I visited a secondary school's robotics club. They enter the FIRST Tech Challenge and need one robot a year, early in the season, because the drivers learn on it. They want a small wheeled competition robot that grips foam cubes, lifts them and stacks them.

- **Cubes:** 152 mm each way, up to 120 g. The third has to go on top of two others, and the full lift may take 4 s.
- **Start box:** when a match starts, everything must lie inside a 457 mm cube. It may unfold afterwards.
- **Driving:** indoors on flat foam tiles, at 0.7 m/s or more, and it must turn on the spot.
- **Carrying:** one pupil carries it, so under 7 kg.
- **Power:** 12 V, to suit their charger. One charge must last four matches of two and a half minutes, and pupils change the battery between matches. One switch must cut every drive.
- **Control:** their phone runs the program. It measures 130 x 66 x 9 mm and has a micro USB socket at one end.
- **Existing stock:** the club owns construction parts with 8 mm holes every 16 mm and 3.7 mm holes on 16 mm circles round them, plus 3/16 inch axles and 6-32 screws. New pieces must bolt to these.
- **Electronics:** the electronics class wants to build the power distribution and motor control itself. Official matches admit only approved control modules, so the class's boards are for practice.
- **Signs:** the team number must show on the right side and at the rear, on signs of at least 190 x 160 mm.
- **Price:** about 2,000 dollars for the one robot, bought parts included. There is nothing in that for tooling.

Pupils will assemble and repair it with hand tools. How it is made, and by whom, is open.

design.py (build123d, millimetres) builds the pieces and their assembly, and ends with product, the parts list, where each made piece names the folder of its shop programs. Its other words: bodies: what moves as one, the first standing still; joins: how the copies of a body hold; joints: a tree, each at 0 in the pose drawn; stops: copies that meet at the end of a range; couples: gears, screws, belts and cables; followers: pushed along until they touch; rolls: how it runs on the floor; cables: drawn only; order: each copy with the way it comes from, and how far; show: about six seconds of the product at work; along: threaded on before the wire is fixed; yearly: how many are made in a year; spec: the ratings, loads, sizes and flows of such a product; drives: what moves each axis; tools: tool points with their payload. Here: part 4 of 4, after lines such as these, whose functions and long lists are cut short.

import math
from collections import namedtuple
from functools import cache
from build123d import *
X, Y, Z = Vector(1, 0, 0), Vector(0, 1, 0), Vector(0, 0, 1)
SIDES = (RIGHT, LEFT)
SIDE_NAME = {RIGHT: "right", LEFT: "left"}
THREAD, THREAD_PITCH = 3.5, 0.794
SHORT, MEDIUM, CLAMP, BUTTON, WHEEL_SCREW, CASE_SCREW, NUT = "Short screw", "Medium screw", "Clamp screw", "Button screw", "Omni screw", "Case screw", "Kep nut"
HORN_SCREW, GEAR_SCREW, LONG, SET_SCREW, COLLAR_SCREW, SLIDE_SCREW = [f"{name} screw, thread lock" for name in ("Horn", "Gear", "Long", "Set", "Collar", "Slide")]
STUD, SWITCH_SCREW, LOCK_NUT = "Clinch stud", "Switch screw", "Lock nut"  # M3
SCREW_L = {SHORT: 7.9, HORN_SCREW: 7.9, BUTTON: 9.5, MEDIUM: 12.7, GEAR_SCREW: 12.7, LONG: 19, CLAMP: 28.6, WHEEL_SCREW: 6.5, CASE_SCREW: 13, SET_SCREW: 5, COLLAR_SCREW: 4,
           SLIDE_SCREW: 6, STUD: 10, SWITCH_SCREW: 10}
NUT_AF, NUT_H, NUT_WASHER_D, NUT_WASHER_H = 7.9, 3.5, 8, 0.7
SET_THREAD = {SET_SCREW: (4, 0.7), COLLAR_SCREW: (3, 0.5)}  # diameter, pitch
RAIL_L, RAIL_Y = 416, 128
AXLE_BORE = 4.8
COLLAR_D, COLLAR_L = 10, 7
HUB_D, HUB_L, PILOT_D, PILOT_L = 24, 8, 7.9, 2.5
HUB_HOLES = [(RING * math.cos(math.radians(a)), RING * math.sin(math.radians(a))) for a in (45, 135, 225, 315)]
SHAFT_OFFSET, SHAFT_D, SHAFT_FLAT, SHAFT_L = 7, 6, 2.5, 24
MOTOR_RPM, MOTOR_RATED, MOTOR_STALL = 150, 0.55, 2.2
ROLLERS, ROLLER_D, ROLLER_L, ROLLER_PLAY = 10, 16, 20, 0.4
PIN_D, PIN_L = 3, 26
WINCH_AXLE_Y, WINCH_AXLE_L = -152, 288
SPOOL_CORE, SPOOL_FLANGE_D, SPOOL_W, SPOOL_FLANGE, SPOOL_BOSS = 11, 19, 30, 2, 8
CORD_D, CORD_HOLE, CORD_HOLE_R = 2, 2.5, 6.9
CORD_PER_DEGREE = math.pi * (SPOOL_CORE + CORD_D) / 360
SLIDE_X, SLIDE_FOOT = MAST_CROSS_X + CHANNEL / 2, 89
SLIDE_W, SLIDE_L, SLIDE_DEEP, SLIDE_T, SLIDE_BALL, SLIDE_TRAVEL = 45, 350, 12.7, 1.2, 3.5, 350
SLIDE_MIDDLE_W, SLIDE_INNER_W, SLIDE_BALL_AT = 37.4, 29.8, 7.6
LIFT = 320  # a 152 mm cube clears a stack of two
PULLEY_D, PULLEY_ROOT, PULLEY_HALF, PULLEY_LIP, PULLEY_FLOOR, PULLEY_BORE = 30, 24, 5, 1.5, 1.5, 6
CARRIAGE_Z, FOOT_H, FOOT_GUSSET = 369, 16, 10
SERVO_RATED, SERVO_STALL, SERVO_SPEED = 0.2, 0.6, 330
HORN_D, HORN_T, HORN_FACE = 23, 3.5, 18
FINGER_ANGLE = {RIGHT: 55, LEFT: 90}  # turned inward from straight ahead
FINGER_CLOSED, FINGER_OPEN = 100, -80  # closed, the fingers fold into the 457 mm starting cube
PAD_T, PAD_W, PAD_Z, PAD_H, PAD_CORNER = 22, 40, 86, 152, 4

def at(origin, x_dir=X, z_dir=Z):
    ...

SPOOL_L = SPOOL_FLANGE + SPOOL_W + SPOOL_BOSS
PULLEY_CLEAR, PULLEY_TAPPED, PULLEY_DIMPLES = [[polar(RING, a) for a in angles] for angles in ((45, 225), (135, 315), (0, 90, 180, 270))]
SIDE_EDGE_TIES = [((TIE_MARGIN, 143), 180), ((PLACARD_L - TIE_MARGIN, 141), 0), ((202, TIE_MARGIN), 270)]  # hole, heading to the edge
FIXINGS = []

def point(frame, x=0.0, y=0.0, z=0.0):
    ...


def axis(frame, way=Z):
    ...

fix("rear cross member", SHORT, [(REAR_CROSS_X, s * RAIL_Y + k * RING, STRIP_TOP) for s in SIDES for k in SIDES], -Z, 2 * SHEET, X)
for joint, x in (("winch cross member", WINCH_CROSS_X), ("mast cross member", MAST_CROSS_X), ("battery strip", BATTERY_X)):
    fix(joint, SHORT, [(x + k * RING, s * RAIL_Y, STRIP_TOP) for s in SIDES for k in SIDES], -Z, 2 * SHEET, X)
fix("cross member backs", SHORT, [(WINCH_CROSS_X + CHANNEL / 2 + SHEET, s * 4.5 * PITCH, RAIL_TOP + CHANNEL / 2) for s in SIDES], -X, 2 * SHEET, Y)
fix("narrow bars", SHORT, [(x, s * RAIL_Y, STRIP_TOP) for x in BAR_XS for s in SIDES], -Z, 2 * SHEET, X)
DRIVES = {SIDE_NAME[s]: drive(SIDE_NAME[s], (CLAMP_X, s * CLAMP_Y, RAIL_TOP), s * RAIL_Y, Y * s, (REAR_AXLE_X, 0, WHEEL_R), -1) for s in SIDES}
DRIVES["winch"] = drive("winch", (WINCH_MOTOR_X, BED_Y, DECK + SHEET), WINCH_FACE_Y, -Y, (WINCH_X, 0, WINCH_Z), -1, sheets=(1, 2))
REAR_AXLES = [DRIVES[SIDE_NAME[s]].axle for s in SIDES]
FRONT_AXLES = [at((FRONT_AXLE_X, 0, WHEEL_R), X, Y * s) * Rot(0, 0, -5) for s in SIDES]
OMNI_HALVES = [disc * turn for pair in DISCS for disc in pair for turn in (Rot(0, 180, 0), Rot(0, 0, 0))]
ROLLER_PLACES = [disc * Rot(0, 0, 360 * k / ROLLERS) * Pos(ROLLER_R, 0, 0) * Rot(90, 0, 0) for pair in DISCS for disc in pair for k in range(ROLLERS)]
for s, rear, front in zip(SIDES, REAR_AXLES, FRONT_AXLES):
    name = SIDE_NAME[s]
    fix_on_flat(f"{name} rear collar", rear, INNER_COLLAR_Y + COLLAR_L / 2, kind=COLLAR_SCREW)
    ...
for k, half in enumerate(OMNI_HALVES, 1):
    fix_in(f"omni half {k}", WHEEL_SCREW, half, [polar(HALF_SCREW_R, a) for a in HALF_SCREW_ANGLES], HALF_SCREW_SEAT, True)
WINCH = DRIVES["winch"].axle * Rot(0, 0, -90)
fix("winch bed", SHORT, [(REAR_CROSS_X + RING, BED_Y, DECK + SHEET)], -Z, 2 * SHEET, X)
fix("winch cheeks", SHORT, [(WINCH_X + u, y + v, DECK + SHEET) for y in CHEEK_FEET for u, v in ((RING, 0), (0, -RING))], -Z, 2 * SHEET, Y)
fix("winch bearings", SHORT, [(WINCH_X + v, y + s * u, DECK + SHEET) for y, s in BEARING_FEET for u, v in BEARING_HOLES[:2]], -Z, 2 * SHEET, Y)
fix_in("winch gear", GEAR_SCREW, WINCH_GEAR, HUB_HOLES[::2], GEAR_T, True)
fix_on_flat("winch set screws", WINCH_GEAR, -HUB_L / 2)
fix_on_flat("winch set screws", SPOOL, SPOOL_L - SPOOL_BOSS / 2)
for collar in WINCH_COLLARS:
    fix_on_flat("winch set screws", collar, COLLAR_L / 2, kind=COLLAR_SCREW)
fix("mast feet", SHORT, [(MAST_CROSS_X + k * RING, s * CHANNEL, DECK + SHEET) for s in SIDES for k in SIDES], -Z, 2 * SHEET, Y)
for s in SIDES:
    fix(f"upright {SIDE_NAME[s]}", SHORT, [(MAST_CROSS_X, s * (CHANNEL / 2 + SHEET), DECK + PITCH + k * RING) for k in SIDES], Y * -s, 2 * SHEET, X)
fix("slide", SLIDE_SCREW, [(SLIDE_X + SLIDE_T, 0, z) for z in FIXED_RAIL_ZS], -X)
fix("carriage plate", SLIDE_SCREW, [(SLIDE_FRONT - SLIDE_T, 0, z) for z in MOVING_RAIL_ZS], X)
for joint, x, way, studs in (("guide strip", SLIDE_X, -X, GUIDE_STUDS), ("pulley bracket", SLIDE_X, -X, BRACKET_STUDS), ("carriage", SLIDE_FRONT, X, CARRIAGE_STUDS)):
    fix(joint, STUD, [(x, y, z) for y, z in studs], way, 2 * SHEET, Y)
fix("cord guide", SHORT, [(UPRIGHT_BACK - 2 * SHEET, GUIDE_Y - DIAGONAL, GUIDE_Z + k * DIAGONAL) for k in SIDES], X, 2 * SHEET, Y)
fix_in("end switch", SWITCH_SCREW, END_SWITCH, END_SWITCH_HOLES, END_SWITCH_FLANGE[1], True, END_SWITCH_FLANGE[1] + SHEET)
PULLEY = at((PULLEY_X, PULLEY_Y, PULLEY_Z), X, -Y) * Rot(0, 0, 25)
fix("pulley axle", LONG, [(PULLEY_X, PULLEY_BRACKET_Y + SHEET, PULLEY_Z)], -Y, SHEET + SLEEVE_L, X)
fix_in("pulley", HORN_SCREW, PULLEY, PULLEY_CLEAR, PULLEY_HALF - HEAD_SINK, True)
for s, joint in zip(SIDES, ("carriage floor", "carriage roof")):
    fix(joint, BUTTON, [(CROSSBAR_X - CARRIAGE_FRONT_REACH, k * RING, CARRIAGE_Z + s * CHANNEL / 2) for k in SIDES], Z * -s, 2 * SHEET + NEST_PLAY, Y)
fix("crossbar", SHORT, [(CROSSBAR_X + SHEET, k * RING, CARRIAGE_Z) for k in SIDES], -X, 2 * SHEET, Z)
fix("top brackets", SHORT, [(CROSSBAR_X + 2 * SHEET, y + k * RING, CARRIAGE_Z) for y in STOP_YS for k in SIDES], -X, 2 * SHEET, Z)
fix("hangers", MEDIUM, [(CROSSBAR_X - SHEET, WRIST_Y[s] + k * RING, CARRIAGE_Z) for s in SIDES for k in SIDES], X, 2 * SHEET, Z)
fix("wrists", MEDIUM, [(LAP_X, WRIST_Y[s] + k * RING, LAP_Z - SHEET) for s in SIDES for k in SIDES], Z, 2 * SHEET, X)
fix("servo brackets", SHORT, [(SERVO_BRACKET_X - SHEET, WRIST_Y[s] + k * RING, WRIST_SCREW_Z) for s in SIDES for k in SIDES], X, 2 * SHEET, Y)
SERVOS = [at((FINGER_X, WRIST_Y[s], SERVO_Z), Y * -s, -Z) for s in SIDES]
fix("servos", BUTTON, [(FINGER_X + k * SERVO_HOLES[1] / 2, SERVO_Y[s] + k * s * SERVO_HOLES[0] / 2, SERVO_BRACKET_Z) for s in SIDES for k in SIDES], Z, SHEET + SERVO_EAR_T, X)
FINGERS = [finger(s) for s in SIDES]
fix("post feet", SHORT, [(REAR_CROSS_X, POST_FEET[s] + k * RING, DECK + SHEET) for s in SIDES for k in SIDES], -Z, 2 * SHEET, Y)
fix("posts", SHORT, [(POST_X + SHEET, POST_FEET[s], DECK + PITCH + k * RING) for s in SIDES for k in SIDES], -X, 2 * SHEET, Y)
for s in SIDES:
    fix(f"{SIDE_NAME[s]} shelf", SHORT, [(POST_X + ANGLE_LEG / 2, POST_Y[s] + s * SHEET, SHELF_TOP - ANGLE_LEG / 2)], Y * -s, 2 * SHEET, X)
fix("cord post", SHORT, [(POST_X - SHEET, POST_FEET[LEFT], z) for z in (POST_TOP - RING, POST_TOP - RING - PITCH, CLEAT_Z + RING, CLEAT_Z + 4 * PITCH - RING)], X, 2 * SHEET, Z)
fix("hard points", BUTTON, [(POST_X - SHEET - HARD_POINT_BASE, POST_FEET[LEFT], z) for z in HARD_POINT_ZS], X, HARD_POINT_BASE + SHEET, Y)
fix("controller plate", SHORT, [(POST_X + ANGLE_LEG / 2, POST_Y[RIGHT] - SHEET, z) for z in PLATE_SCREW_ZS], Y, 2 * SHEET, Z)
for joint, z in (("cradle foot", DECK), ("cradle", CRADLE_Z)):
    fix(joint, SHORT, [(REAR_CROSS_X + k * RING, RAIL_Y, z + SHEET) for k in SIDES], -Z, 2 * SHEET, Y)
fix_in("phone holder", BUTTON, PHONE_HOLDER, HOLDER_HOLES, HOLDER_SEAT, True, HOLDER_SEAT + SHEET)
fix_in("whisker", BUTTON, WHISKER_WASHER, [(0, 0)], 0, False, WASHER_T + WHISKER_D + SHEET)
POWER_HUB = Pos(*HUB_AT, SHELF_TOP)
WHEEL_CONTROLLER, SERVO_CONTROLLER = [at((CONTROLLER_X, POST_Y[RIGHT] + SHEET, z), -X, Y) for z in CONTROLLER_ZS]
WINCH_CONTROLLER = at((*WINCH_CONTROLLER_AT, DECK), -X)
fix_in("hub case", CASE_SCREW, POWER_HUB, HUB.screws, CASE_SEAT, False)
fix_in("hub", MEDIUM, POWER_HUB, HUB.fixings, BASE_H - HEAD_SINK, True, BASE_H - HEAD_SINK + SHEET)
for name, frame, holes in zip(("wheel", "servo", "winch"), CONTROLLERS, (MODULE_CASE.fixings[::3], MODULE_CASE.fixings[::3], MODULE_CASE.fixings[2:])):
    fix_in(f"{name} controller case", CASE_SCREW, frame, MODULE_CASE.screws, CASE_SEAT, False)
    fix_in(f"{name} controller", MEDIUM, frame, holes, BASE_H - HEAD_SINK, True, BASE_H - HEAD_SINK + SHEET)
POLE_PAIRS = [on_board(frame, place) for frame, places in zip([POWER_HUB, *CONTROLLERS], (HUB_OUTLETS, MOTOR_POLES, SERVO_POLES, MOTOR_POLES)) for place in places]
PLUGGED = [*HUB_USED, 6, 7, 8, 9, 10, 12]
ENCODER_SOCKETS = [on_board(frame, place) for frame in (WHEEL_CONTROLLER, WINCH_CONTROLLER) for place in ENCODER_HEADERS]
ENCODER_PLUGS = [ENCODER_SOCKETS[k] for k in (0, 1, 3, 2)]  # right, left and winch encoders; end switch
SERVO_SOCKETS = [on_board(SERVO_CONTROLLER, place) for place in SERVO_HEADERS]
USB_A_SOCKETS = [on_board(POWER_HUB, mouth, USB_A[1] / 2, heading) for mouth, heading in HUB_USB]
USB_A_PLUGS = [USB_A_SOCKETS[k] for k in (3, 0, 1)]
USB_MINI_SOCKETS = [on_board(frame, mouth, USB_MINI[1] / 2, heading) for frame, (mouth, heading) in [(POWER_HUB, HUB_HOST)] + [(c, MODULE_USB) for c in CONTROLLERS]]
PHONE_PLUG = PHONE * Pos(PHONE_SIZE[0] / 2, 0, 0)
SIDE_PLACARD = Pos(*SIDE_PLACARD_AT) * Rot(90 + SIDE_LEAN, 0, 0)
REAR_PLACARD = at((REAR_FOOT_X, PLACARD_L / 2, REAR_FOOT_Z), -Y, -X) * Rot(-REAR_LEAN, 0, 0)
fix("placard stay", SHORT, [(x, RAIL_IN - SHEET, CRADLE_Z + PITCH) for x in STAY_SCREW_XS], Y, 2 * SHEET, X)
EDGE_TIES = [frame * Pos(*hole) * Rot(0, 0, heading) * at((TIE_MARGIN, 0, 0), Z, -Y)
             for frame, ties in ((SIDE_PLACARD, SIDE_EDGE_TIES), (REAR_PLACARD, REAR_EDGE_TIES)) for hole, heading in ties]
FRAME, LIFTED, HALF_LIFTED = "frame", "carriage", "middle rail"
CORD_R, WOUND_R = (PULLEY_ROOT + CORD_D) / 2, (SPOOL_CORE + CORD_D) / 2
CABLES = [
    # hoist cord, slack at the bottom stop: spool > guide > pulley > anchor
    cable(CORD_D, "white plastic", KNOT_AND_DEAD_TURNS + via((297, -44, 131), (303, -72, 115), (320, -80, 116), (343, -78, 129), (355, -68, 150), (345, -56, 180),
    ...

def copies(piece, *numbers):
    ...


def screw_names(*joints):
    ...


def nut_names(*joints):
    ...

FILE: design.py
def hardware(*joints):
    return screw_names(*joints) + nut_names(*joints)


def thread(start, end, male=False, d=THREAD, pitch=THREAD_PITCH):
    return {"male": male, "d": d, "pitch": pitch, "from": list(start), "to": list(end)}


def made(folder, material, finish, **more):
    return {"folder": folder, "material": material, "finish": finish, **more}


def bought(name, material, finish, grams, **more):
    return {"bought": name, "material": material, "finish": finish, "grams": grams, **more}


def set_thread(height, bore, outside, kind=SET_SCREW):
    return thread((outside / 2, 0, height), (bore / 2, 0, height), False, *SET_THREAD[kind])


def inch_screw(kind, name, grams):
    return bought(f"6-32 UNC x {name}", "steel", "zinc steel", grams, threads=[thread((0, 0, 0), (0, 0, -SCREW_L[kind]), True)])


def tie(size, finish, grams):
    return bought(f"cable tie {size}, nylon", "pa66", finish, grams, flexible=True)


SHEET_ALUMINIUM, BAR_ALUMINIUM = "aluminium 5052-H32", "aluminium 6061-T6"
AXLE_STEEL = "alloy steel 42CrMo4"  # bought quenched and tempered: on its four bushings the winch axle bears 450 MPa at the motor's stall, and the mesh opens 0.2
GREEN, WHITE, DARK, MILKY = "#12903c plastic", "#ecebe6 plastic", "black plastic", "#dfe3e8 plastic"
GEARMOTOR = "gear motor 37 mm, 12 V, 150 rpm, 52:1 spur gearbox, 2.2 N m stall, with optical encoder and suppression capacitor"
SERVO = "hobby servo standard 45 g, 6 V, 180 deg, 0.6 N m, ball bearing, potentiometer, metal horn"
SLIDE_UNIT = "telescopic steel slide 45 x 350, three rails on caged balls, stroke 350"  # sizes and holes of the stock drawer slide, drawn with its beads and stops
ROLLER_UNIT = "spare roller for 4 inch omni wheels, 16 x 20, rubber bonded on a nylon core for a 3 mm pin"
HUB_THREADS = [thread((x, y, HUB_L), (x, y, 0)) for x, y in HUB_HOLES]
SHEET_PIECES = ["Rail", "Cross member", "Phone cradle", "Mast upright", "Stub channel", "Battery strip", "Long flat", "Short flat", "Finger link", "Crossbar", "Narrow bar", "L bracket",
                "Winch cheek", "Winch bearing", "Inside C bracket", "Mast foot", "Carriage plate", "Carriage front", "Post", "Shelf", "Pulley bracket", "Servo bracket", "Finger gusset",
                "Controller plate", "Placard stay"]
PIECES = {
    **{name: made(name.lower().replace(" ", "_"), SHEET_ALUMINIUM, "aluminium") for name in SHEET_PIECES},
    "Right finger angle": made("right_finger_angle", "galvanised steel DX51D", "zinc steel"),
    "Left finger angle": made("left_finger_angle", "galvanised steel DX51D", "zinc steel"),
    "Motor clamp": made("motor_clamp", BAR_ALUMINIUM, "aluminium"),
    "Gear": made("gear", BAR_ALUMINIUM, "aluminium"),
    "Motor hub": made("motor_hub", BAR_ALUMINIUM, "aluminium", threads=HUB_THREADS + [set_thread(HUB_L / 2, SHAFT_D, HUB_D)]),
    "Axle hub": made("axle_hub", BAR_ALUMINIUM, "aluminium", threads=HUB_THREADS + [set_thread(HUB_L / 2, AXLE_BORE, HUB_D)]),
    "Wheel hub": made("wheel_hub", BAR_ALUMINIUM, "aluminium", threads=[set_thread(HUB_L / 2, AXLE_BORE, HUB_D)]),
    "Wheel axle": made("wheel_axle", AXLE_STEEL, "steel"),
    "Winch axle": made("winch_axle", AXLE_STEEL, "steel"),
    "Pulley sleeve": made("pulley_sleeve", "phosphor bronze", "bronze"),
    "Winch spool": made("winch_spool", BAR_ALUMINIUM, "aluminium", threads=[set_thread(SPOOL_L - SPOOL_BOSS / 2, AXLE_BORE, SPOOL_FLANGE_D)]),
    "Pulley half": made("pulley_half", BAR_ALUMINIUM, "aluminium", threads=[thread((x, y, 0), (x, y, PULLEY_HALF)) for x, y in PULLEY_TAPPED]),
    "Wheel centre": made("wheel_centre", "PA12", "white plastic"),
    "Tyre": made("tyre", "rubber NR", "black rubber"),
    "Tread strip": made("tread_strip", "rubber EPDM", "#e4dccb rubber"),
    "Omni wheel half": made("omni_wheel_half", "PA12", WHITE),
    "Finger sponge": made("finger_sponge", "foam", "#e3d23c foam"),
    "Finger scourer": made("finger_scourer", "felt", "#12452a felt"),
    "Hard point": made("hard_point", "PA12", "#484c50 plastic"),
    "Phone holder": made("phone_holder", "PA12", DARK),
    "Whisker": made("whisker", "stainless steel 304", "stainless steel"),
    "Side placard card": made("side_placard_card", "card", "#8a6240 card"),
    "Side placard sheet": made("side_placard_sheet", "card", "white card"),
    "Rear placard card": made("rear_placard_card", "card", "#8a6240 card"),
    "Rear placard sheet": made("rear_placard_sheet", "card", "white card"),
    "Power hub base": made("power_hub_base", "PA12", DARK),
    "Power hub cover": made("power_hub_cover", "PA12", MILKY),
    "Power hub board": made("power_hub_board", "FR4", "green plastic"),
    "Controller base": made("controller_base", "PA12", DARK),
    "Motor controller cover": made("motor_controller_cover", "PA12", MILKY),
    "Motor controller board": made("motor_controller_board", "FR4", "green plastic"),
    "Servo controller cover": made("servo_controller_cover", "PA12", MILKY),
    "Servo controller board": made("servo_controller_board", "FR4", "green plastic"),
    "Bushing": bought("TETRIX flanged bronze bushing for a 3/16 inch axle in an 8 mm hole", "bronze", "bronze", 2.6),
    "Collar": bought("shaft collar, 3/16 inch bore, tapped M3", "steel", "steel", 3.1, threads=[set_thread(COLLAR_L / 2, AXLE_BORE, COLLAR_D, COLLAR_SCREW)]),
    "Axle spacer": bought("TETRIX nylon axle spacer 1/8 inch", "pa66", WHITE, 0.2),
    "Omni roller": bought(ROLLER_UNIT, "rubber", "black rubber", 3.6),
    "Roller core": bought(ROLLER_UNIT, "pa6", WHITE, 0.5),
    "Gearmotor": bought(GEARMOTOR, "steel", "nickel", 300),
    "Gearmotor shaft": bought(GEARMOTOR, "steel", "steel", 8),
    "Encoder": bought(GEARMOTOR, "pa6", DARK, 8),
    "Tab receptacle": bought("fully insulated flag receptacle 4.8 x 0.8, crimped, 15 A", "pa66", "#b81c1c plastic", 1),
    "Motor cut-out": bought("in-line resettable PTC fuse, 1.6 A hold, 3.2 A trip, 30 V, in shrink sleeve", "pvc", DARK, 2),
    "End switch": bought("Hall limit switch, flange mount 23 x 14 x 6, 5 V, open collector, three leads", "pa66", DARK, 4),
    "Servo case": bought(SERVO, "pa6, glass-filled", DARK, 43),
    "Servo output": bought(SERVO, "aluminium", "aluminium", 6, threads=[thread((x, y, HORN_FACE), (x, y, HORN_FACE - HORN_T)) for x, y in HUB_HOLES]),
    "Slide fixed rail": bought(SLIDE_UNIT, "zinc steel", "zinc steel", 188),
    "Slide middle rail": bought(SLIDE_UNIT, "zinc steel", "zinc steel", 178),
    "Slide moving rail": bought(SLIDE_UNIT, "zinc steel", "zinc steel", 142),
    "Battery": bought("NiMH battery pack 12 V 3 Ah, ten sub-C cells", "steel", DARK, 580),
    "Battery fuse": bought("inline ATO fuse holder with its 20 A fuse", "pvc", DARK, 10),
    "Battery plug": bought("keyed battery plug pair, 2 poles, 20 A", "pa66", WHITE, 6),
    "Phone": bought("Android phone, 4.5 inch, with radio and its own cell", "glass", DARK, 130),
    "Main switch": bought("rocker switch for boards, 20 A 14 V DC", "pa66", DARK, 5),
    "Fuse holder": bought("ATO fuse holder for boards, 30 A, low, Keystone 3557-2", "pa66", DARK, 3),
    "Fuse": bought("ATO blade fuse 20 A", "pa66", "#e6c212 plastic", 1.5),
    "Winch relay": bought("relay for boards, 12 V coil, changeover contact 5 A, 20 x 10 x 10.6", "pa66", DARK, 5),
    "Red socket": bought("Powerpole 15/45 housing with board contact, 25 A", "pc", "#b81c1c plastic", 2.2),
    "Black socket": bought("Powerpole 15/45 housing with board contact, 25 A", "pc", DARK, 2.2),
    "Red plug": bought("Powerpole 15/45 plug with crimp contact, 30 A", "pc", "#b81c1c plastic", 2),
    "Black plug": bought("Powerpole 15/45 plug with crimp contact, 30 A", "pc", DARK, 2),
    "Encoder header": bought("keyed header, 4 pins at 2.54 mm", "pa66", WHITE, 0.5),
    "Encoder plug": bought("keyed plug, 4 pins at 2.54 mm", "pa66", DARK, 0.6),
    "Servo header": bought("keyed header, 3 pins at 2.54 mm", "pa66", DARK, 0.4),
    "Servo plug": bought("keyed plug, 3 pins at 2.54 mm", "pa66", DARK, 0.5),
    "USB A socket": bought("USB A socket for boards", "steel", "nickel", 2),
    "USB mini socket": bought("USB mini B socket for boards", "steel", "nickel", 0.8),
    "USB A plug": bought("USB A plug, moulded on its lead", "pvc", "white plastic", 5),
    "USB mini plug": bought("USB mini B plug, moulded on its lead", "pvc", "white plastic", 3),
    "USB angled plug": bought("USB mini B right-angle plug, moulded on its lead", "pvc", "white plastic", 3),
    "USB micro plug": bought("USB micro B OTG plug, ID pin to ground, moulded on its lead", "pvc", "white plastic", 3),
    "Finger wrap": bought("latex band 0.5 x 25", "rubber", "#cfa468 rubber", 9),
    "Rubber band": bought("rubber band", "rubber", "#d2b08c rubber", 0.5),
    "Mast tape": bought("masking tape", "paper", "#ddd3a4 card", 0.2, flexible=True),
    "Whisker tip": bought("cloth tape, folded", "fabric", "#4a4c4e plastic", 0.5),
    "Servo lead tape": bought("cloth tape round a servo extension plug", "fabric", "#8a8d90 plastic", 3),
    "Servo loop tape": bought("vinyl tape, folded", "pvc", DARK, 1),
    "Lead sleeve": bought("heat-shrink sleeve 6 x 20", "pvc", DARK, 0.2, flexible=True),
    "USB lead tape": bought("vinyl tape label", "pvc", "#3cb878 plastic", 1),
    "Edge tie": tie("2.5 x 100", GREEN, 0.2),
    "Foot tie": tie("2.5 x 100", GREEN, 0.3),
    "Stay tie": tie("2.5 x 250", GREEN, 0.7),
    "Rear tie": tie("2.5 x 100", GREEN, 0.3),
    "Post tie": tie("2.5 x 160", GREEN, 0.5),
    "Shelf tie": tie("2.5 x 100", GREEN, 0.3),
    "Guide tie": tie("2.5 x 100", GREEN, 0.3),
    "Top tie": tie("2.5 x 100", GREEN, 0.3),
    "Lead tie": tie("2.5 x 100", GREEN, 0.2),
    "Phone tie": tie("3.6 x 300, releasable", GREEN, 1.2),
    "Battery tie": tie("4.8 x 250, releasable", WHITE, 1.3),
    SHORT: inch_screw(SHORT, "5/16 socket head screw", 1.1),
    MEDIUM: inch_screw(MEDIUM, "1/2 socket head screw", 1.4),
    HORN_SCREW: inch_screw(HORN_SCREW, "5/16 socket head screw", 1.1),
    GEAR_SCREW: inch_screw(GEAR_SCREW, "1/2 socket head screw", 1.4),
    LONG: inch_screw(LONG, "3/4 socket head screw", 1.8),
    CLAMP: inch_screw(CLAMP, "1 1/8 socket head screw", 2.4),
    BUTTON: inch_screw(BUTTON, "3/8 button head screw", 0.9),
    NUT: bought("6-32 UNC kep nut with captive lock washer", "steel", "zinc steel", 1, threads=[thread((0, 0, 0), (0, 0, NUT_H))]),
    SLIDE_SCREW: bought("M4 x 6 low-head socket screw for drawer slides, head 8 x 1.5", "steel", "zinc steel", 1, threads=[thread((0, 0, 0), (0, 0, -SCREW_L[SLIDE_SCREW]), True, 4, 0.7)]),
    SWITCH_SCREW: {"bought": "ISO7380 M3x10"},
    STUD: {"bought": "STUD M3x10"},
    LOCK_NUT: {"bought": "ISO10511 M3"},
    "Clinch nut": {"bought": "CLINCH M4"},
    "Magnet": {"bought": "MAGNET 6x3"},
    WHEEL_SCREW: {"bought": "TAPPING 2.2x6.5"},
    CASE_SCREW: {"bought": "TAPPING 2.9x13"},
    SET_SCREW: {"bought": "ISO4026 M4x5"},
    COLLAR_SCREW: {"bought": "ISO4026 M3x4"},
    "Roller pin": {"bought": "ISO2338 3x26"},
    "Washer": {"bought": "ISO7089 M4"},
}

MOVING_RAIL = ["Slide moving rail-1", "Carriage plate-1", *copies("Clinch nut", 4, 5, 6), *copies("Magnet", 1, 2), *screw_names("carriage plate", "carriage")]
BODIES = {FRAME: ["Rail-1"], HALF_LIFTED: ["Slide middle rail-1", "Servo loop tape-1"]}
BODIES[LIFTED] = [*MOVING_RAIL, "Stub channel-4", "Carriage front-1", "Crossbar-1", *copies("L bracket", *range(1, 7)), *copies("Servo bracket", 1, 2),
                  *copies("Servo case", 1, 2), *copies("Servo lead tape", 1, 2), *nut_names("carriage"),
                  *hardware("carriage floor", "carriage roof", "crossbar", "top brackets", "hangers", "wrists", "servo brackets", "servos")]
BODIES["winch"] = ["Winch axle-1", "Winch spool-1", "Axle hub-5", "Gear-6", *copies("Collar", 7, 8), *hardware("winch gear", "winch set screws")]
BODIES["pulley"] = [*copies("Pulley half", 1, 2), *hardware("pulley")]


def hinge(name, on, frame, **more):
    return {"name": name, "type": "hinge", "on": on, "moves": name, "at": list(frame.position), "axis": list(axis(frame)), **more}


def about_y(frame, z=0.0):
    return at(point(frame, z=z), X, Y)


JOINTS = [
    {"name": "middle rail", "type": "slide", "on": FRAME, "moves": HALF_LIFTED, "at": [SLIDE_X + SLIDE_BALL_AT, 0, CARRIAGE_Z], "axis": [0, 0, 1], "range": [0, LIFT - SLIDE_TRAVEL / 2]},
    {"name": "lift", "type": "slide", "on": FRAME, "moves": LIFTED, "at": [SLIDE_X + SLIDE_BALL_AT, 0, CARRIAGE_Z], "axis": [0, 0, 1], "range": [0, LIFT]},
    hinge("winch", FRAME, about_y(WINCH)),
    hinge("pulley", FRAME, about_y(PULLEY)),
]
COUPLES = [
    {"follows": "winch", "drive": "lift", "ratio": -1 / CORD_PER_DEGREE, "cable": True},
]
JOINS = [["Whisker tip-1", "Whisker-1", "glue"], ["Mast tape-1", "Mast upright-1", "glue"], *[[magnet, "Carriage plate-1", "glue"] for magnet in copies("Magnet", 1, 2)],
         ["Side placard sheet-1", "Side placard card-1", "glue"], ["Rear placard sheet-1", "Rear placard card-1", "glue"]]
JOINS += [[clinched, "Mast upright-1", "press"] for clinched in copies("Clinch nut", 1, 2, 3) + screw_names("guide strip", "pulley bracket")]
JOINS += [[clinched, "Carriage plate-1", "press"] for clinched in copies("Clinch nut", 4, 5, 6) + screw_names("carriage")]
for n, (name, d) in enumerate(DRIVES.items(), 1):
    BODIES[f"{name} motor"] = [f"Gearmotor shaft-{n}", f"Motor hub-{n}", f"Gear-{n}", *hardware(f"{name} motor hub", f"{name} motor gear")]
    JOINTS.append(hinge(f"{name} motor", FRAME, about_y(d.shaft)))
    COUPLES.append({"follows": f"{name} motor", "drive": name if name == "winch" else f"{name} wheel", "ratio": -1, "between": [f"Gear-{n}", f"Gear-{n + 3}"]})
    JOINS.append([f"Gearmotor-{n}", f"Motor clamp-{n}", "clamp"])
for n, s in enumerate(SIDES, 1):
    name, halves, rollers = SIDE_NAME[s], range(4 * n - 3, 4 * n + 1), range(2 * ROLLERS * (n - 1) + 1, 2 * ROLLERS * n + 1)
    BODIES[f"{name} wheel"] = [*[f"{piece}-{n}" for piece in ("Wheel axle", "Axle spacer", "Collar", "Axle hub", "Wheel hub", "Wheel centre", "Tyre")], f"Gear-{n + 3}",
                               *copies("Tread strip", 2 * n - 1, 2 * n), *hardware(*[f"{name} {j}" for j in ("rear collar", "axle gear", "axle hub", "wheel", "wheel hub")])]
    BODIES[f"{name} omni wheel"] = [*[f"{piece}-{n + 2}" for piece in ("Wheel axle", "Axle spacer", "Collar", "Axle hub")], f"Collar-{n + 4}", f"Bushing-{n + 8}",
                                    *copies("Omni wheel half", *halves), *copies("Roller pin", *rollers),
                                    *hardware(*[f"{name} {j}" for j in ("front collar", "inner disc", "omni hub", "outer disc", "outer collar")], *[f"omni half {k}" for k in halves])]
    BODIES[f"{name} finger"] = [*[f"{piece}-{n}" for piece in ("Servo output", "Finger link", "Finger gusset", "Finger sponge", "Finger scourer", "Finger wrap", "Rubber band")],
                                f"L bracket-{n + 6}", f"Long flat-{n + 2}", f"{name.title()} finger angle-1", *hardware(*[f"{name} {j}" for j in ("horn", "knuckle", "gusset", "finger angle")])]
    JOINTS += [hinge(f"{name} wheel", FRAME, about_y(REAR_AXLES[n - 1], RAIL_Y)), hinge(f"{name} omni wheel", FRAME, about_y(FRONT_AXLES[n - 1], RAIL_Y)),
               hinge(f"{name} finger", LIFTED, at(SERVOS[n - 1].position, X, Z * -s), range=[FINGER_OPEN - FINGER_ANGLE[s], FINGER_CLOSED - FINGER_ANGLE[s]])]
    for k in rollers:
        BODIES[f"roller {k}"] = [f"Omni roller-{k}", f"Roller core-{k}"]
        JOINTS.append(hinge(f"roller {k}", f"{name} omni wheel", ROLLER_PLACES[k - 1]))
    JOINS += [[f"Tyre-{n}", f"Wheel centre-{n}", "glue"], *[[strip, f"Tyre-{n}", "glue"] for strip in copies("Tread strip", 2 * n - 1, 2 * n)],
              [f"Finger sponge-{n}", f"Finger scourer-{n}", "glue"], [f"Finger wrap-{n}", f"{name.title()} finger angle-1", "tie"],
              [f"Finger wrap-{n}", f"Finger sponge-{n}", "tie"], [f"Rubber band-{n}", f"{name.title()} finger angle-1", "tie"],
              [f"Battery tie-{n}", "Battery-1", "tie"], [f"Battery tie-{n}", "Battery strip-1", "tie"], [f"Phone tie-{n}", "Phone-1", "tie"], [f"Phone tie-{n}", "Phone cradle-1", "tie"],
              [f"Rear tie-{n}", "Rear placard card-1", "tie"], [f"Rear tie-{n}", f"Rail-{n}", "tie"]]
JOINS += [[f"Edge tie-{n}", "Side placard card-1" if n <= len(SIDE_EDGE_TIES) else "Rear placard card-1", "tie"] for n in range(1, len(EDGE_TIES) + 1)]
JOINS += [["Foot tie-1", "Cross member-1", "tie"],  # it also runs through the side placard's foot
          ["Stay tie-1", "Side placard sheet-1", "tie"], ["Stay tie-1", "Post-1", "tie"],
          ["Post tie-1", "Post-1", "tie"], ["Shelf tie-1", "Shelf-1", "tie"], ["Guide tie-1", "Short flat-1", "tie"], ["Lead tie-1", "Cross member-2", "tie"],
          ["Top tie-1", "Rear placard sheet-1", "tie"], ["Top tie-1", "Placard stay-1", "tie"]]


def pairs(kind, *numbers):
    return [f"{colour} {kind}-{n}" for n in numbers for colour in ("Red", "Black")]

# Each case with its base, board, cover and the parts that are soldered to the board
CASES = {
    "hub": (POWER_HUB, "Power hub base-1", "Power hub board-1", "Power hub cover-1",
            [*pairs("socket", *range(1, 7)), *copies("USB A socket", 1, 2, 3, 4), "USB mini socket-1", "Main switch-1", "Fuse holder-1"]),
    "wheel controller": (WHEEL_CONTROLLER, "Controller base-1", "Motor controller board-1", "Motor controller cover-1", [*pairs("socket", 7, 8, 9), *copies("Encoder header", 1, 2), "USB mini socket-2"]),
    "servo controller": (SERVO_CONTROLLER, "Controller base-2", "Servo controller board-1", "Servo controller cover-1", [*pairs("socket", 10), *copies("Servo header", 1, 2), "USB mini socket-3"]),
    "winch controller": (WINCH_CONTROLLER, "Controller base-3", "Motor controller board-2", "Motor controller cover-2", [*pairs("socket", 11, 12, 13), *copies("Encoder header", 3, 4), "USB mini socket-4", "Winch relay-1"]),
}
JOINS += [[part, board, "solder"] for _, _, board, _, parts in CASES.values() for part in parts]
# Each plug with its socket, and the way out of it
PLUGS = [(f"{colour} plug-{n}", f"{colour} socket-{k + 1}", axis(POLE_PAIRS[k])) for n, k in enumerate(PLUGGED, 1) for colour in ("Red", "Black")]
PLUGS += [(f"Encoder plug-{n}", f"Encoder header-{ENCODER_SOCKETS.index(place) + 1}", axis(place)) for n, place in enumerate(ENCODER_PLUGS, 1)]
PLUGS += [(f"Servo plug-{n}", f"Servo header-{n}", axis(place)) for n, place in enumerate(SERVO_SOCKETS, 1)]
PLUGS += [(f"USB A plug-{n}", f"USB A socket-{USB_A_SOCKETS.index(place) + 1}", axis(place, X)) for n, place in enumerate(USB_A_PLUGS, 1)]
PLUGS += [(f"USB mini plug-{n}", f"USB mini socket-{n}", axis(place, X)) for n, place in enumerate(USB_MINI_SOCKETS[:3], 1)]
PLUGS += [("USB micro plug-1", "Phone-1", axis(PHONE_PLUG, X)), ("Fuse-1", "Fuse holder-1", Z)]
PLUGS += [(f"Tab receptacle-{2 * n - k}", f"Gearmotor-{n}", axis(d.motor, -Z)) for n, d in enumerate(DRIVES.values(), 1) for k in (1, 0)]
# Plugs and fuse are held by their contact springs and pull out by hand
JOINS += [[plug, socket, "press"] for plug, socket, _ in PLUGS] + [["USB angled plug-1", "USB mini socket-4", "press"]]


def put(names, *moves):
    """One step; moves lead from the copies' place outward."""
    step = {"put": [names] if isinstance(names, str) else list(names)}
    if len(moves) == 1:
        step.update({"from": list(moves[0].normalized()), "travel": moves[0].length})
    elif moves:
        step["path"] = [list(move) for move in moves]
    return [step]


def wound(*names):
    return [{"put": [name], "in_place": "tied" if " tie-" in name else "wound"} for name in names]


def fasten(joint, screw_aside=None, nut_aside=None, deep=1):
    """The screws of a joint, then their nuts; in a channel they come in from the side."""
    f = next(f for f in FIXINGS if f.joint == joint)
    steps = put(screw_names(joint), -f.way * (SCREW_L[f.kind] + (8 if f.kind in SET_THREAD else deep)), *filter(None, [screw_aside]))
    if f.grip:
        steps += put(nut_names(joint), f.way * (SCREW_L[f.kind] - f.grip + 0.5), *filter(None, [nut_aside]))
    return steps


def aside(steps, names, move):
    """The same steps, while what is named is drawn off its place."""
    return [{**step, "aside": {name: list(move) for name in names}} for step in steps]


def group(name, steps, *moves):
    return [{"group": name, "steps": steps}] + (put(f"@{name}", *moves) if moves else [])


def disc_steps(n):
    """Omni disc n: the rollers on their pins are laid into one half, and the other half is screwed on."""
    steps, rollers, out = [], range(ROLLERS * (n - 1) + 1, ROLLERS * n + 1), axis(OMNI_HALVES[2 * n - 1])
    for k in rollers:
        steps += group(f"roller {k}", put([f"Omni roller-{k}", f"Roller core-{k}"]) + put(f"Roller pin-{k}", axis(ROLLER_PLACES[k - 1]) * PIN_L))
    steps += put(f"Omni wheel half-{2 * n - 1}") + put([f"@roller {k}" for k in rollers], out * 20) + put(f"Omni wheel half-{2 * n}", out * 20)
    return steps + fasten(f"omni half {2 * n - 1}") + fasten(f"omni half {2 * n}")


def axle_steps(k, name, out):
    """Bushings, axle, inner collar and spacer of wheel k."""
    return (put(f"Bushing-{2 * k - 1}", out * 10) + put(f"Bushing-{2 * k}", out * -10) + put(f"Wheel axle-{k}", out * 70)
            + put(f"Collar-{k}", out * -30) + fasten(f"{name} collar") + put(f"Axle spacer-{k}", out * 50))


def motor_steps(n, name, out):
    return (put(f"Motor clamp-{n}", Z * 50) + put([f"Gearmotor-{n}", f"Encoder-{n}", f"Gearmotor shaft-{n}"], out * -45) + fasten(f"{name} clamp")
            + put(f"Motor hub-{n}", out * 15) + fasten(f"{name} motor hub"))


def mesh_steps(n, name, out):
    """The motor's gear goes on after its mate; the motor still turns in its clamp until the pinch screw is in."""
    return put(f"Gear-{n}", out * 10) + fasten(f"{name} motor gear") + fasten(f"{name} pinch")


def case_steps(name, way_in=None):
    """A case is built and shut on the bench, then bolted on."""
    frame, base, board, cover, parts = CASES[name]
    up = axis(frame)
    fitted = put(board) + [step for part in parts for step in put(part, up * 30)]
    steps = group(f"{name} board", fitted) + put(base) + put(f"@{name} board", up * 20) + put(cover, up * 40) + fasten(f"{name} case")
    return group(name, steps, way_in or up * 20) + fasten(name)[:1] + [step for nut in nut_names(name) for step in put(nut, up * -10)]


ORDER = put("Rail-1") + put("Cross member-1", Z * 40) + put("Rail-2", Z * -40) + fasten("rear cross member", X * 25)
ORDER += put("Cross member-2", Z * 40) + fasten("winch cross member", X * -30) + put("Cross member-3", Z * 40) + fasten("mast cross member", X * 30) + fasten("cross member backs")
ORDER += put("Battery strip-1", Z * 40) + fasten("battery strip") + put(copies("Narrow bar", 1, 2), Z * 40) + fasten("narrow bars")
for n, s in enumerate(SIDES, 1):
    name, out = SIDE_NAME[s], Y * s
    ORDER += axle_steps(n, f"{name} rear", out) + motor_steps(n, name, out)
    ORDER += group(f"{name} gear", put(f"Axle hub-{n}") + put(f"Gear-{n + 3}", out * -10) + fasten(f"{name} axle gear"), out * 50) + fasten(f"{name} axle hub") + mesh_steps(n, name, out)
    ORDER += group(f"{name} tyre", put(f"Wheel centre-{n}") + put(f"Tyre-{n}", out * 30) + wound(*copies("Tread strip", 2 * n - 1, 2 * n)), out * 40)
    ORDER += put(f"Wheel hub-{n}", out * 30) + fasten(f"{name} wheel") + fasten(f"{name} wheel hub")
    ORDER += axle_steps(n + 2, f"{name} front", out)
    ORDER += group(f"{name} inner disc", disc_steps(2 * n - 1) + put(f"Axle hub-{n + 2}", out * 10) + fasten(f"{name} inner disc"), out * 50) + fasten(f"{name} omni hub")
    ORDER += group(f"{name} outer disc", disc_steps(2 * n), out * 30) + fasten(f"{name} outer disc")
    ORDER += put(f"Bushing-{n + 8}", out * 20) + put(f"Collar-{n + 4}", out * 15) + fasten(f"{name} outer collar")
ORDER += put("Long flat-1", Z * 20) + fasten("winch bed", None, X * 20) + motor_steps(3, "winch", -Y)
ORDER += put(copies("Winch cheek", 1, 2), Z * 70) + fasten("winch cheeks", None, X * -30) + [step for name in copies("Winch bearing", 1, 2, 3) for step in put(name, Z * 50)]
ORDER += put(copies("Bushing", 11, 14), Y * -10) + put(copies("Bushing", 12, 13), Y * 10) + fasten("winch bearings", None, X * -30) + put("Winch axle-1", Y * -WINCH_AXLE_L)
# The axle lies in its two right bushings, drawn back, while the spool and then the gear are threaded onto its end
ORDER += aside(put("Winch spool-1", Y * SPOOL_L, Z * 30), ["Winch axle-1"], Y * -142)
ORDER += group("winch gear", put("Axle hub-5") + put("Gear-6", Y * -10) + fasten("winch gear")) + aside(put("@winch gear", Y * -3, Z * 40), ["Winch axle-1"], Y * -116)
ORDER += put("Collar-7", Y * -50) + put("Collar-8", Y * 20) + [step for name in screw_names("winch set screws") for step in put(name, axis(WINCH, X) * 13)] + mesh_steps(3, "winch", -Y)
ORDER += put(copies("Mast foot", 1, 2), Z * 30) + fasten("mast feet", None, X * 30)
ORDER += group("upright", put("Mast upright-1") + put(copies("Clinch nut", 1, 2, 3), X * -5) + put(screw_names("guide strip", "pulley bracket"), X * 12)
               + put("End switch-1", X * 10) + fasten("end switch"), Z * 30)
ORDER += fasten("upright right", Z * 25, X * -25) + fasten("upright left", Z * 25, X * -25)
# The moving rail is unlatched and pulled right out for the slide's screws; the pulley bracket then keeps it in
steps = group("carriage plate", put("Carriage plate-1") + put(copies("Clinch nut", 4, 5, 6), X * 5) + put(screw_names("carriage"), X * -12) + put(copies("Magnet", 1, 2), X * -5), X * 10)
steps += aside(fasten("carriage plate"), ["Slide fixed rail-1", "Slide middle rail-1"], Z * -(SLIDE_L + 30))
ORDER += group("slide", put(["Slide fixed rail-1", "Slide middle rail-1", "Slide moving rail-1"]) + steps, X * 30) + aside(fasten("slide", deep=SLIDE_DEEP), MOVING_RAIL, Z * (SLIDE_L + 30))
ORDER += put("Short flat-1", X * -10) + put(nut_names("guide strip"), X * -8) + put("Inside C bracket-1", X * -10) + fasten("cord guide")
ORDER += group("pulley", put("Pulley bracket-1") + put(screw_names("pulley axle"), Y * 20) + put("Pulley sleeve-1", Y * -20)
               + group("sheave", put("Pulley half-2") + put("Pulley half-1", Y * -10) + fasten("pulley"), Y * -20) + put(nut_names("pulley axle"), Y * -10), X * -35) + put(nut_names("pulley bracket"), X * -8)
ORDER += put("Stub channel-4", X * 10) + put(nut_names("carriage"), X * 8)
ORDER += group("crossbar", put("Crossbar-1") + put("Carriage front-1", X * -10) + fasten("crossbar"), X * 35) + fasten("carriage floor", None, Y * 30) + fasten("carriage roof", None, Y * 30)
ORDER += put(copies("L bracket", 1, 2), X * 10) + fasten("top brackets") + put(copies("L bracket", 3, 4), X * -5, Z * -40) + fasten("hangers")
ORDER += put(copies("L bracket", 5, 6), X * 40) + fasten("wrists") + put(copies("Servo bracket", 1, 2), X * 10) + fasten("servo brackets")
ORDER += put(["Servo case-1", "Servo output-1"], X * 30) + put(["Servo case-2", "Servo output-2"], X * 30) + fasten("servos")
for n, (s, f) in enumerate(zip(SIDES, FINGERS), 1):
    name = SIDE_NAME[s]
    ORDER += put(f"L bracket-{n + 6}", Z * -10) + fasten(f"{name} horn")
    steps = put(f"Long flat-{n + 2}") + put(f"Finger gusset-{n}", f.out * 10) + fasten(f"{name} gusset") + put(f"Finger link-{n}", f.out * 10)
    steps += put(f"{name.title()} finger angle-1", f.along * 30) + fasten(f"{name} finger angle")
    steps += put(f"Finger scourer-{n}", f.out * -10) + put(f"Finger sponge-{n}", f.out * -10) + wound(f"Finger wrap-{n}", f"Rubber band-{n}")
    ORDER += group(f"{name} finger", steps, f.out * -1, Z * -32, X * 60) + fasten(f"{name} knuckle")
ORDER += put(copies("Stub channel", 1, 2, 3), Z * 40) + fasten("post feet", None, X * 25) + fasten("cradle foot", Y * 25, X * 25) + put("Phone cradle-1", Z * 20) + fasten("cradle", None, Y * 25)
ORDER += put(copies("Post", 1, 2), X * 20) + fasten("posts")
ORDER += group("controllers", put("Controller plate-1") + case_steps("wheel controller") + case_steps("servo controller"), Y * 5, Z * 270) + fasten("controller plate", None, Z * 30)
ORDER += put("Shelf-1", Y * 20) + fasten("right shelf") + put("Shelf-2", Y * -20) + fasten("left shelf") + case_steps("hub")
ORDER += case_steps("winch controller", X * 60)
ORDER += put(["Long flat-2", "Short flat-2"], X * -10) + fasten("cord post") + put(copies("Hard point", 1, 2), X * -10) + fasten("hard points")
ORDER += put("Whisker-1", Y * 20) + put("Washer-1", Y * 10) + fasten("whisker") + wound("Whisker tip-1", "Mast tape-1")
ORDER += put("Phone holder-1", Y * 20) + fasten("phone holder") + put("Placard stay-1", Y * -10) + fasten("placard stay")
ORDER += put("Battery-1", Z * 50) + put("Phone-1", Z * 70) + wound(*copies("Battery tie", 1, 2), *copies("Phone tie", 1, 2))
ORDER += [step for plug, _, way in PLUGS for step in put(plug, way * 14)] + put("USB angled plug-1", X * -8.8, Z * 120)
ORDER += put("Motor cut-out-2", X * -220) + put("Motor cut-out-1", X * -200) + put("Motor cut-out-3", Y * 20)
ORDER += put("Battery fuse-1", Y * 30) + put("Battery plug-1", X * -30) + wound(*copies("Lead sleeve", 1, 2, 3))
ORDER += wound(*copies("Servo lead tape", 1, 2), "Servo loop tape-1", "USB lead tape-1", "Post tie-1", "Shelf tie-1", "Guide tie-1", "Lead tie-1")
for n, (name, frame) in enumerate((("Side", SIDE_PLACARD), ("Rear", REAR_PLACARD))):
    ORDER += group(f"{name} placard", put(f"{name} placard card-1") + put(f"{name} placard sheet-1", axis(frame) * 10), axis(frame, Y) * 30)
ORDER += wound("Foot tie-1", "Stay tie-1", "Top tie-1", *copies("Rear tie", 1, 2), *copies("Edge tie", *range(1, len(EDGE_TIES) + 1)))

WHEEL_DRIVE = {"rated": MOTOR_RATED, "peak": MOTOR_STALL, "speed": 6 * MOTOR_RPM}
SPOOL_ARM = (SPOOL_CORE + CORD_D) / 2000  # metres
STACK = 305  # the top of two cubes, on which the third is set down
GRIP_ANGLE, OPEN_ANGLE = -2, -40  # the pads on a 152 mm cube, and clear of it


def fingers_at(turn):
    return {f"{SIDE_NAME[s]} finger": turn - FINGER_ANGLE[s] for s in SIDES}


def lift_at(height):
    return {"lift": height, "pulley": -math.degrees(height / CORD_R)}


product = {
    "name": "FTC competition robot with lift and two-finger gripper",
    "yearly": 1,  # a school team builds one robot a season
    "pieces": PIECES,
    "bodies": BODIES,
    "joins": JOINS,
    "joints": JOINTS,
    "stops": [{"joint": "lift", "at": LIFT, "between": ["Carriage plate-1", "Pulley bracket-1"]}],
    "couples": COUPLES,
    "followers": [{"joint": "middle rail", "between": ["Slide middle rail-1", "Slide moving rail-1"], "toward": -1}],  # it lies on its stop until the moving rail picks it up
    "rolls": {"along": [1, 0, 0], "wheels": [[f"{SIDE_NAME[s]} wheel", *copies("Tread strip", 2 * n + 1, 2 * n + 2)] for n, s in enumerate(SIDES)]
              + [[f"{SIDE_NAME[s]} omni wheel", *copies("Omni roller", *range(2 * ROLLERS * n + 1, 2 * ROLLERS * (n + 1) + 1))] for n, s in enumerate(SIDES)]},
    "drives": [
        *[{"joint": f"{SIDE_NAME[s]} wheel", "by": [f"Gearmotor-{n}", f"Gearmotor shaft-{n}"], **WHEEL_DRIVE} for n, s in enumerate(SIDES, 1)],
        {"joint": "lift", "by": ["Gearmotor-3", "Gearmotor shaft-3"], "rated": round(0.65 * MOTOR_RATED / SPOOL_ARM), "peak": round(0.65 * MOTOR_RATED / SPOOL_ARM),
         "speed": round(6 * MOTOR_RPM * CORD_PER_DEGREE)},  # gears, guide and pulley pass on 65%; the controller holds the motor to its rated torque
        *[{"joint": f"{SIDE_NAME[s]} finger", "by": [f"Servo case-{n}", f"Servo output-{n}"], "rated": SERVO_RATED, "peak": SERVO_STALL, "speed": SERVO_SPEED} for n, s in enumerate(SIDES, 1)],
    ],
    "tools": [{"on": "Finger sponge-1", "at": list(point(FINGERS[0].sponge, PAD_W / 2, PAD_H / 3, 0)), "payload_kg": 0.12}],
    "cables": CABLES,
    "order": ORDER,
    "show": [
        {"move": fingers_at(OPEN_ANGLE), "seconds": 0.8},
        {"move": {"roll": 200}, "seconds": 1},
        {"move": fingers_at(GRIP_ANGLE), "seconds": 0.6},
        {"move": lift_at(LIFT), "seconds": 2},
        {"move": {"roll": 320}, "seconds": 0.6},
        {"move": lift_at(STACK), "seconds": 0.5},
        {"move": fingers_at(OPEN_ANGLE), "seconds": 0.5},
        {"move": {"roll": 0, **lift_at(0), **fingers_at(0)}, "seconds": 1.5},
    ],
    "spec": {"grams": 5800, "volts": 12},
}
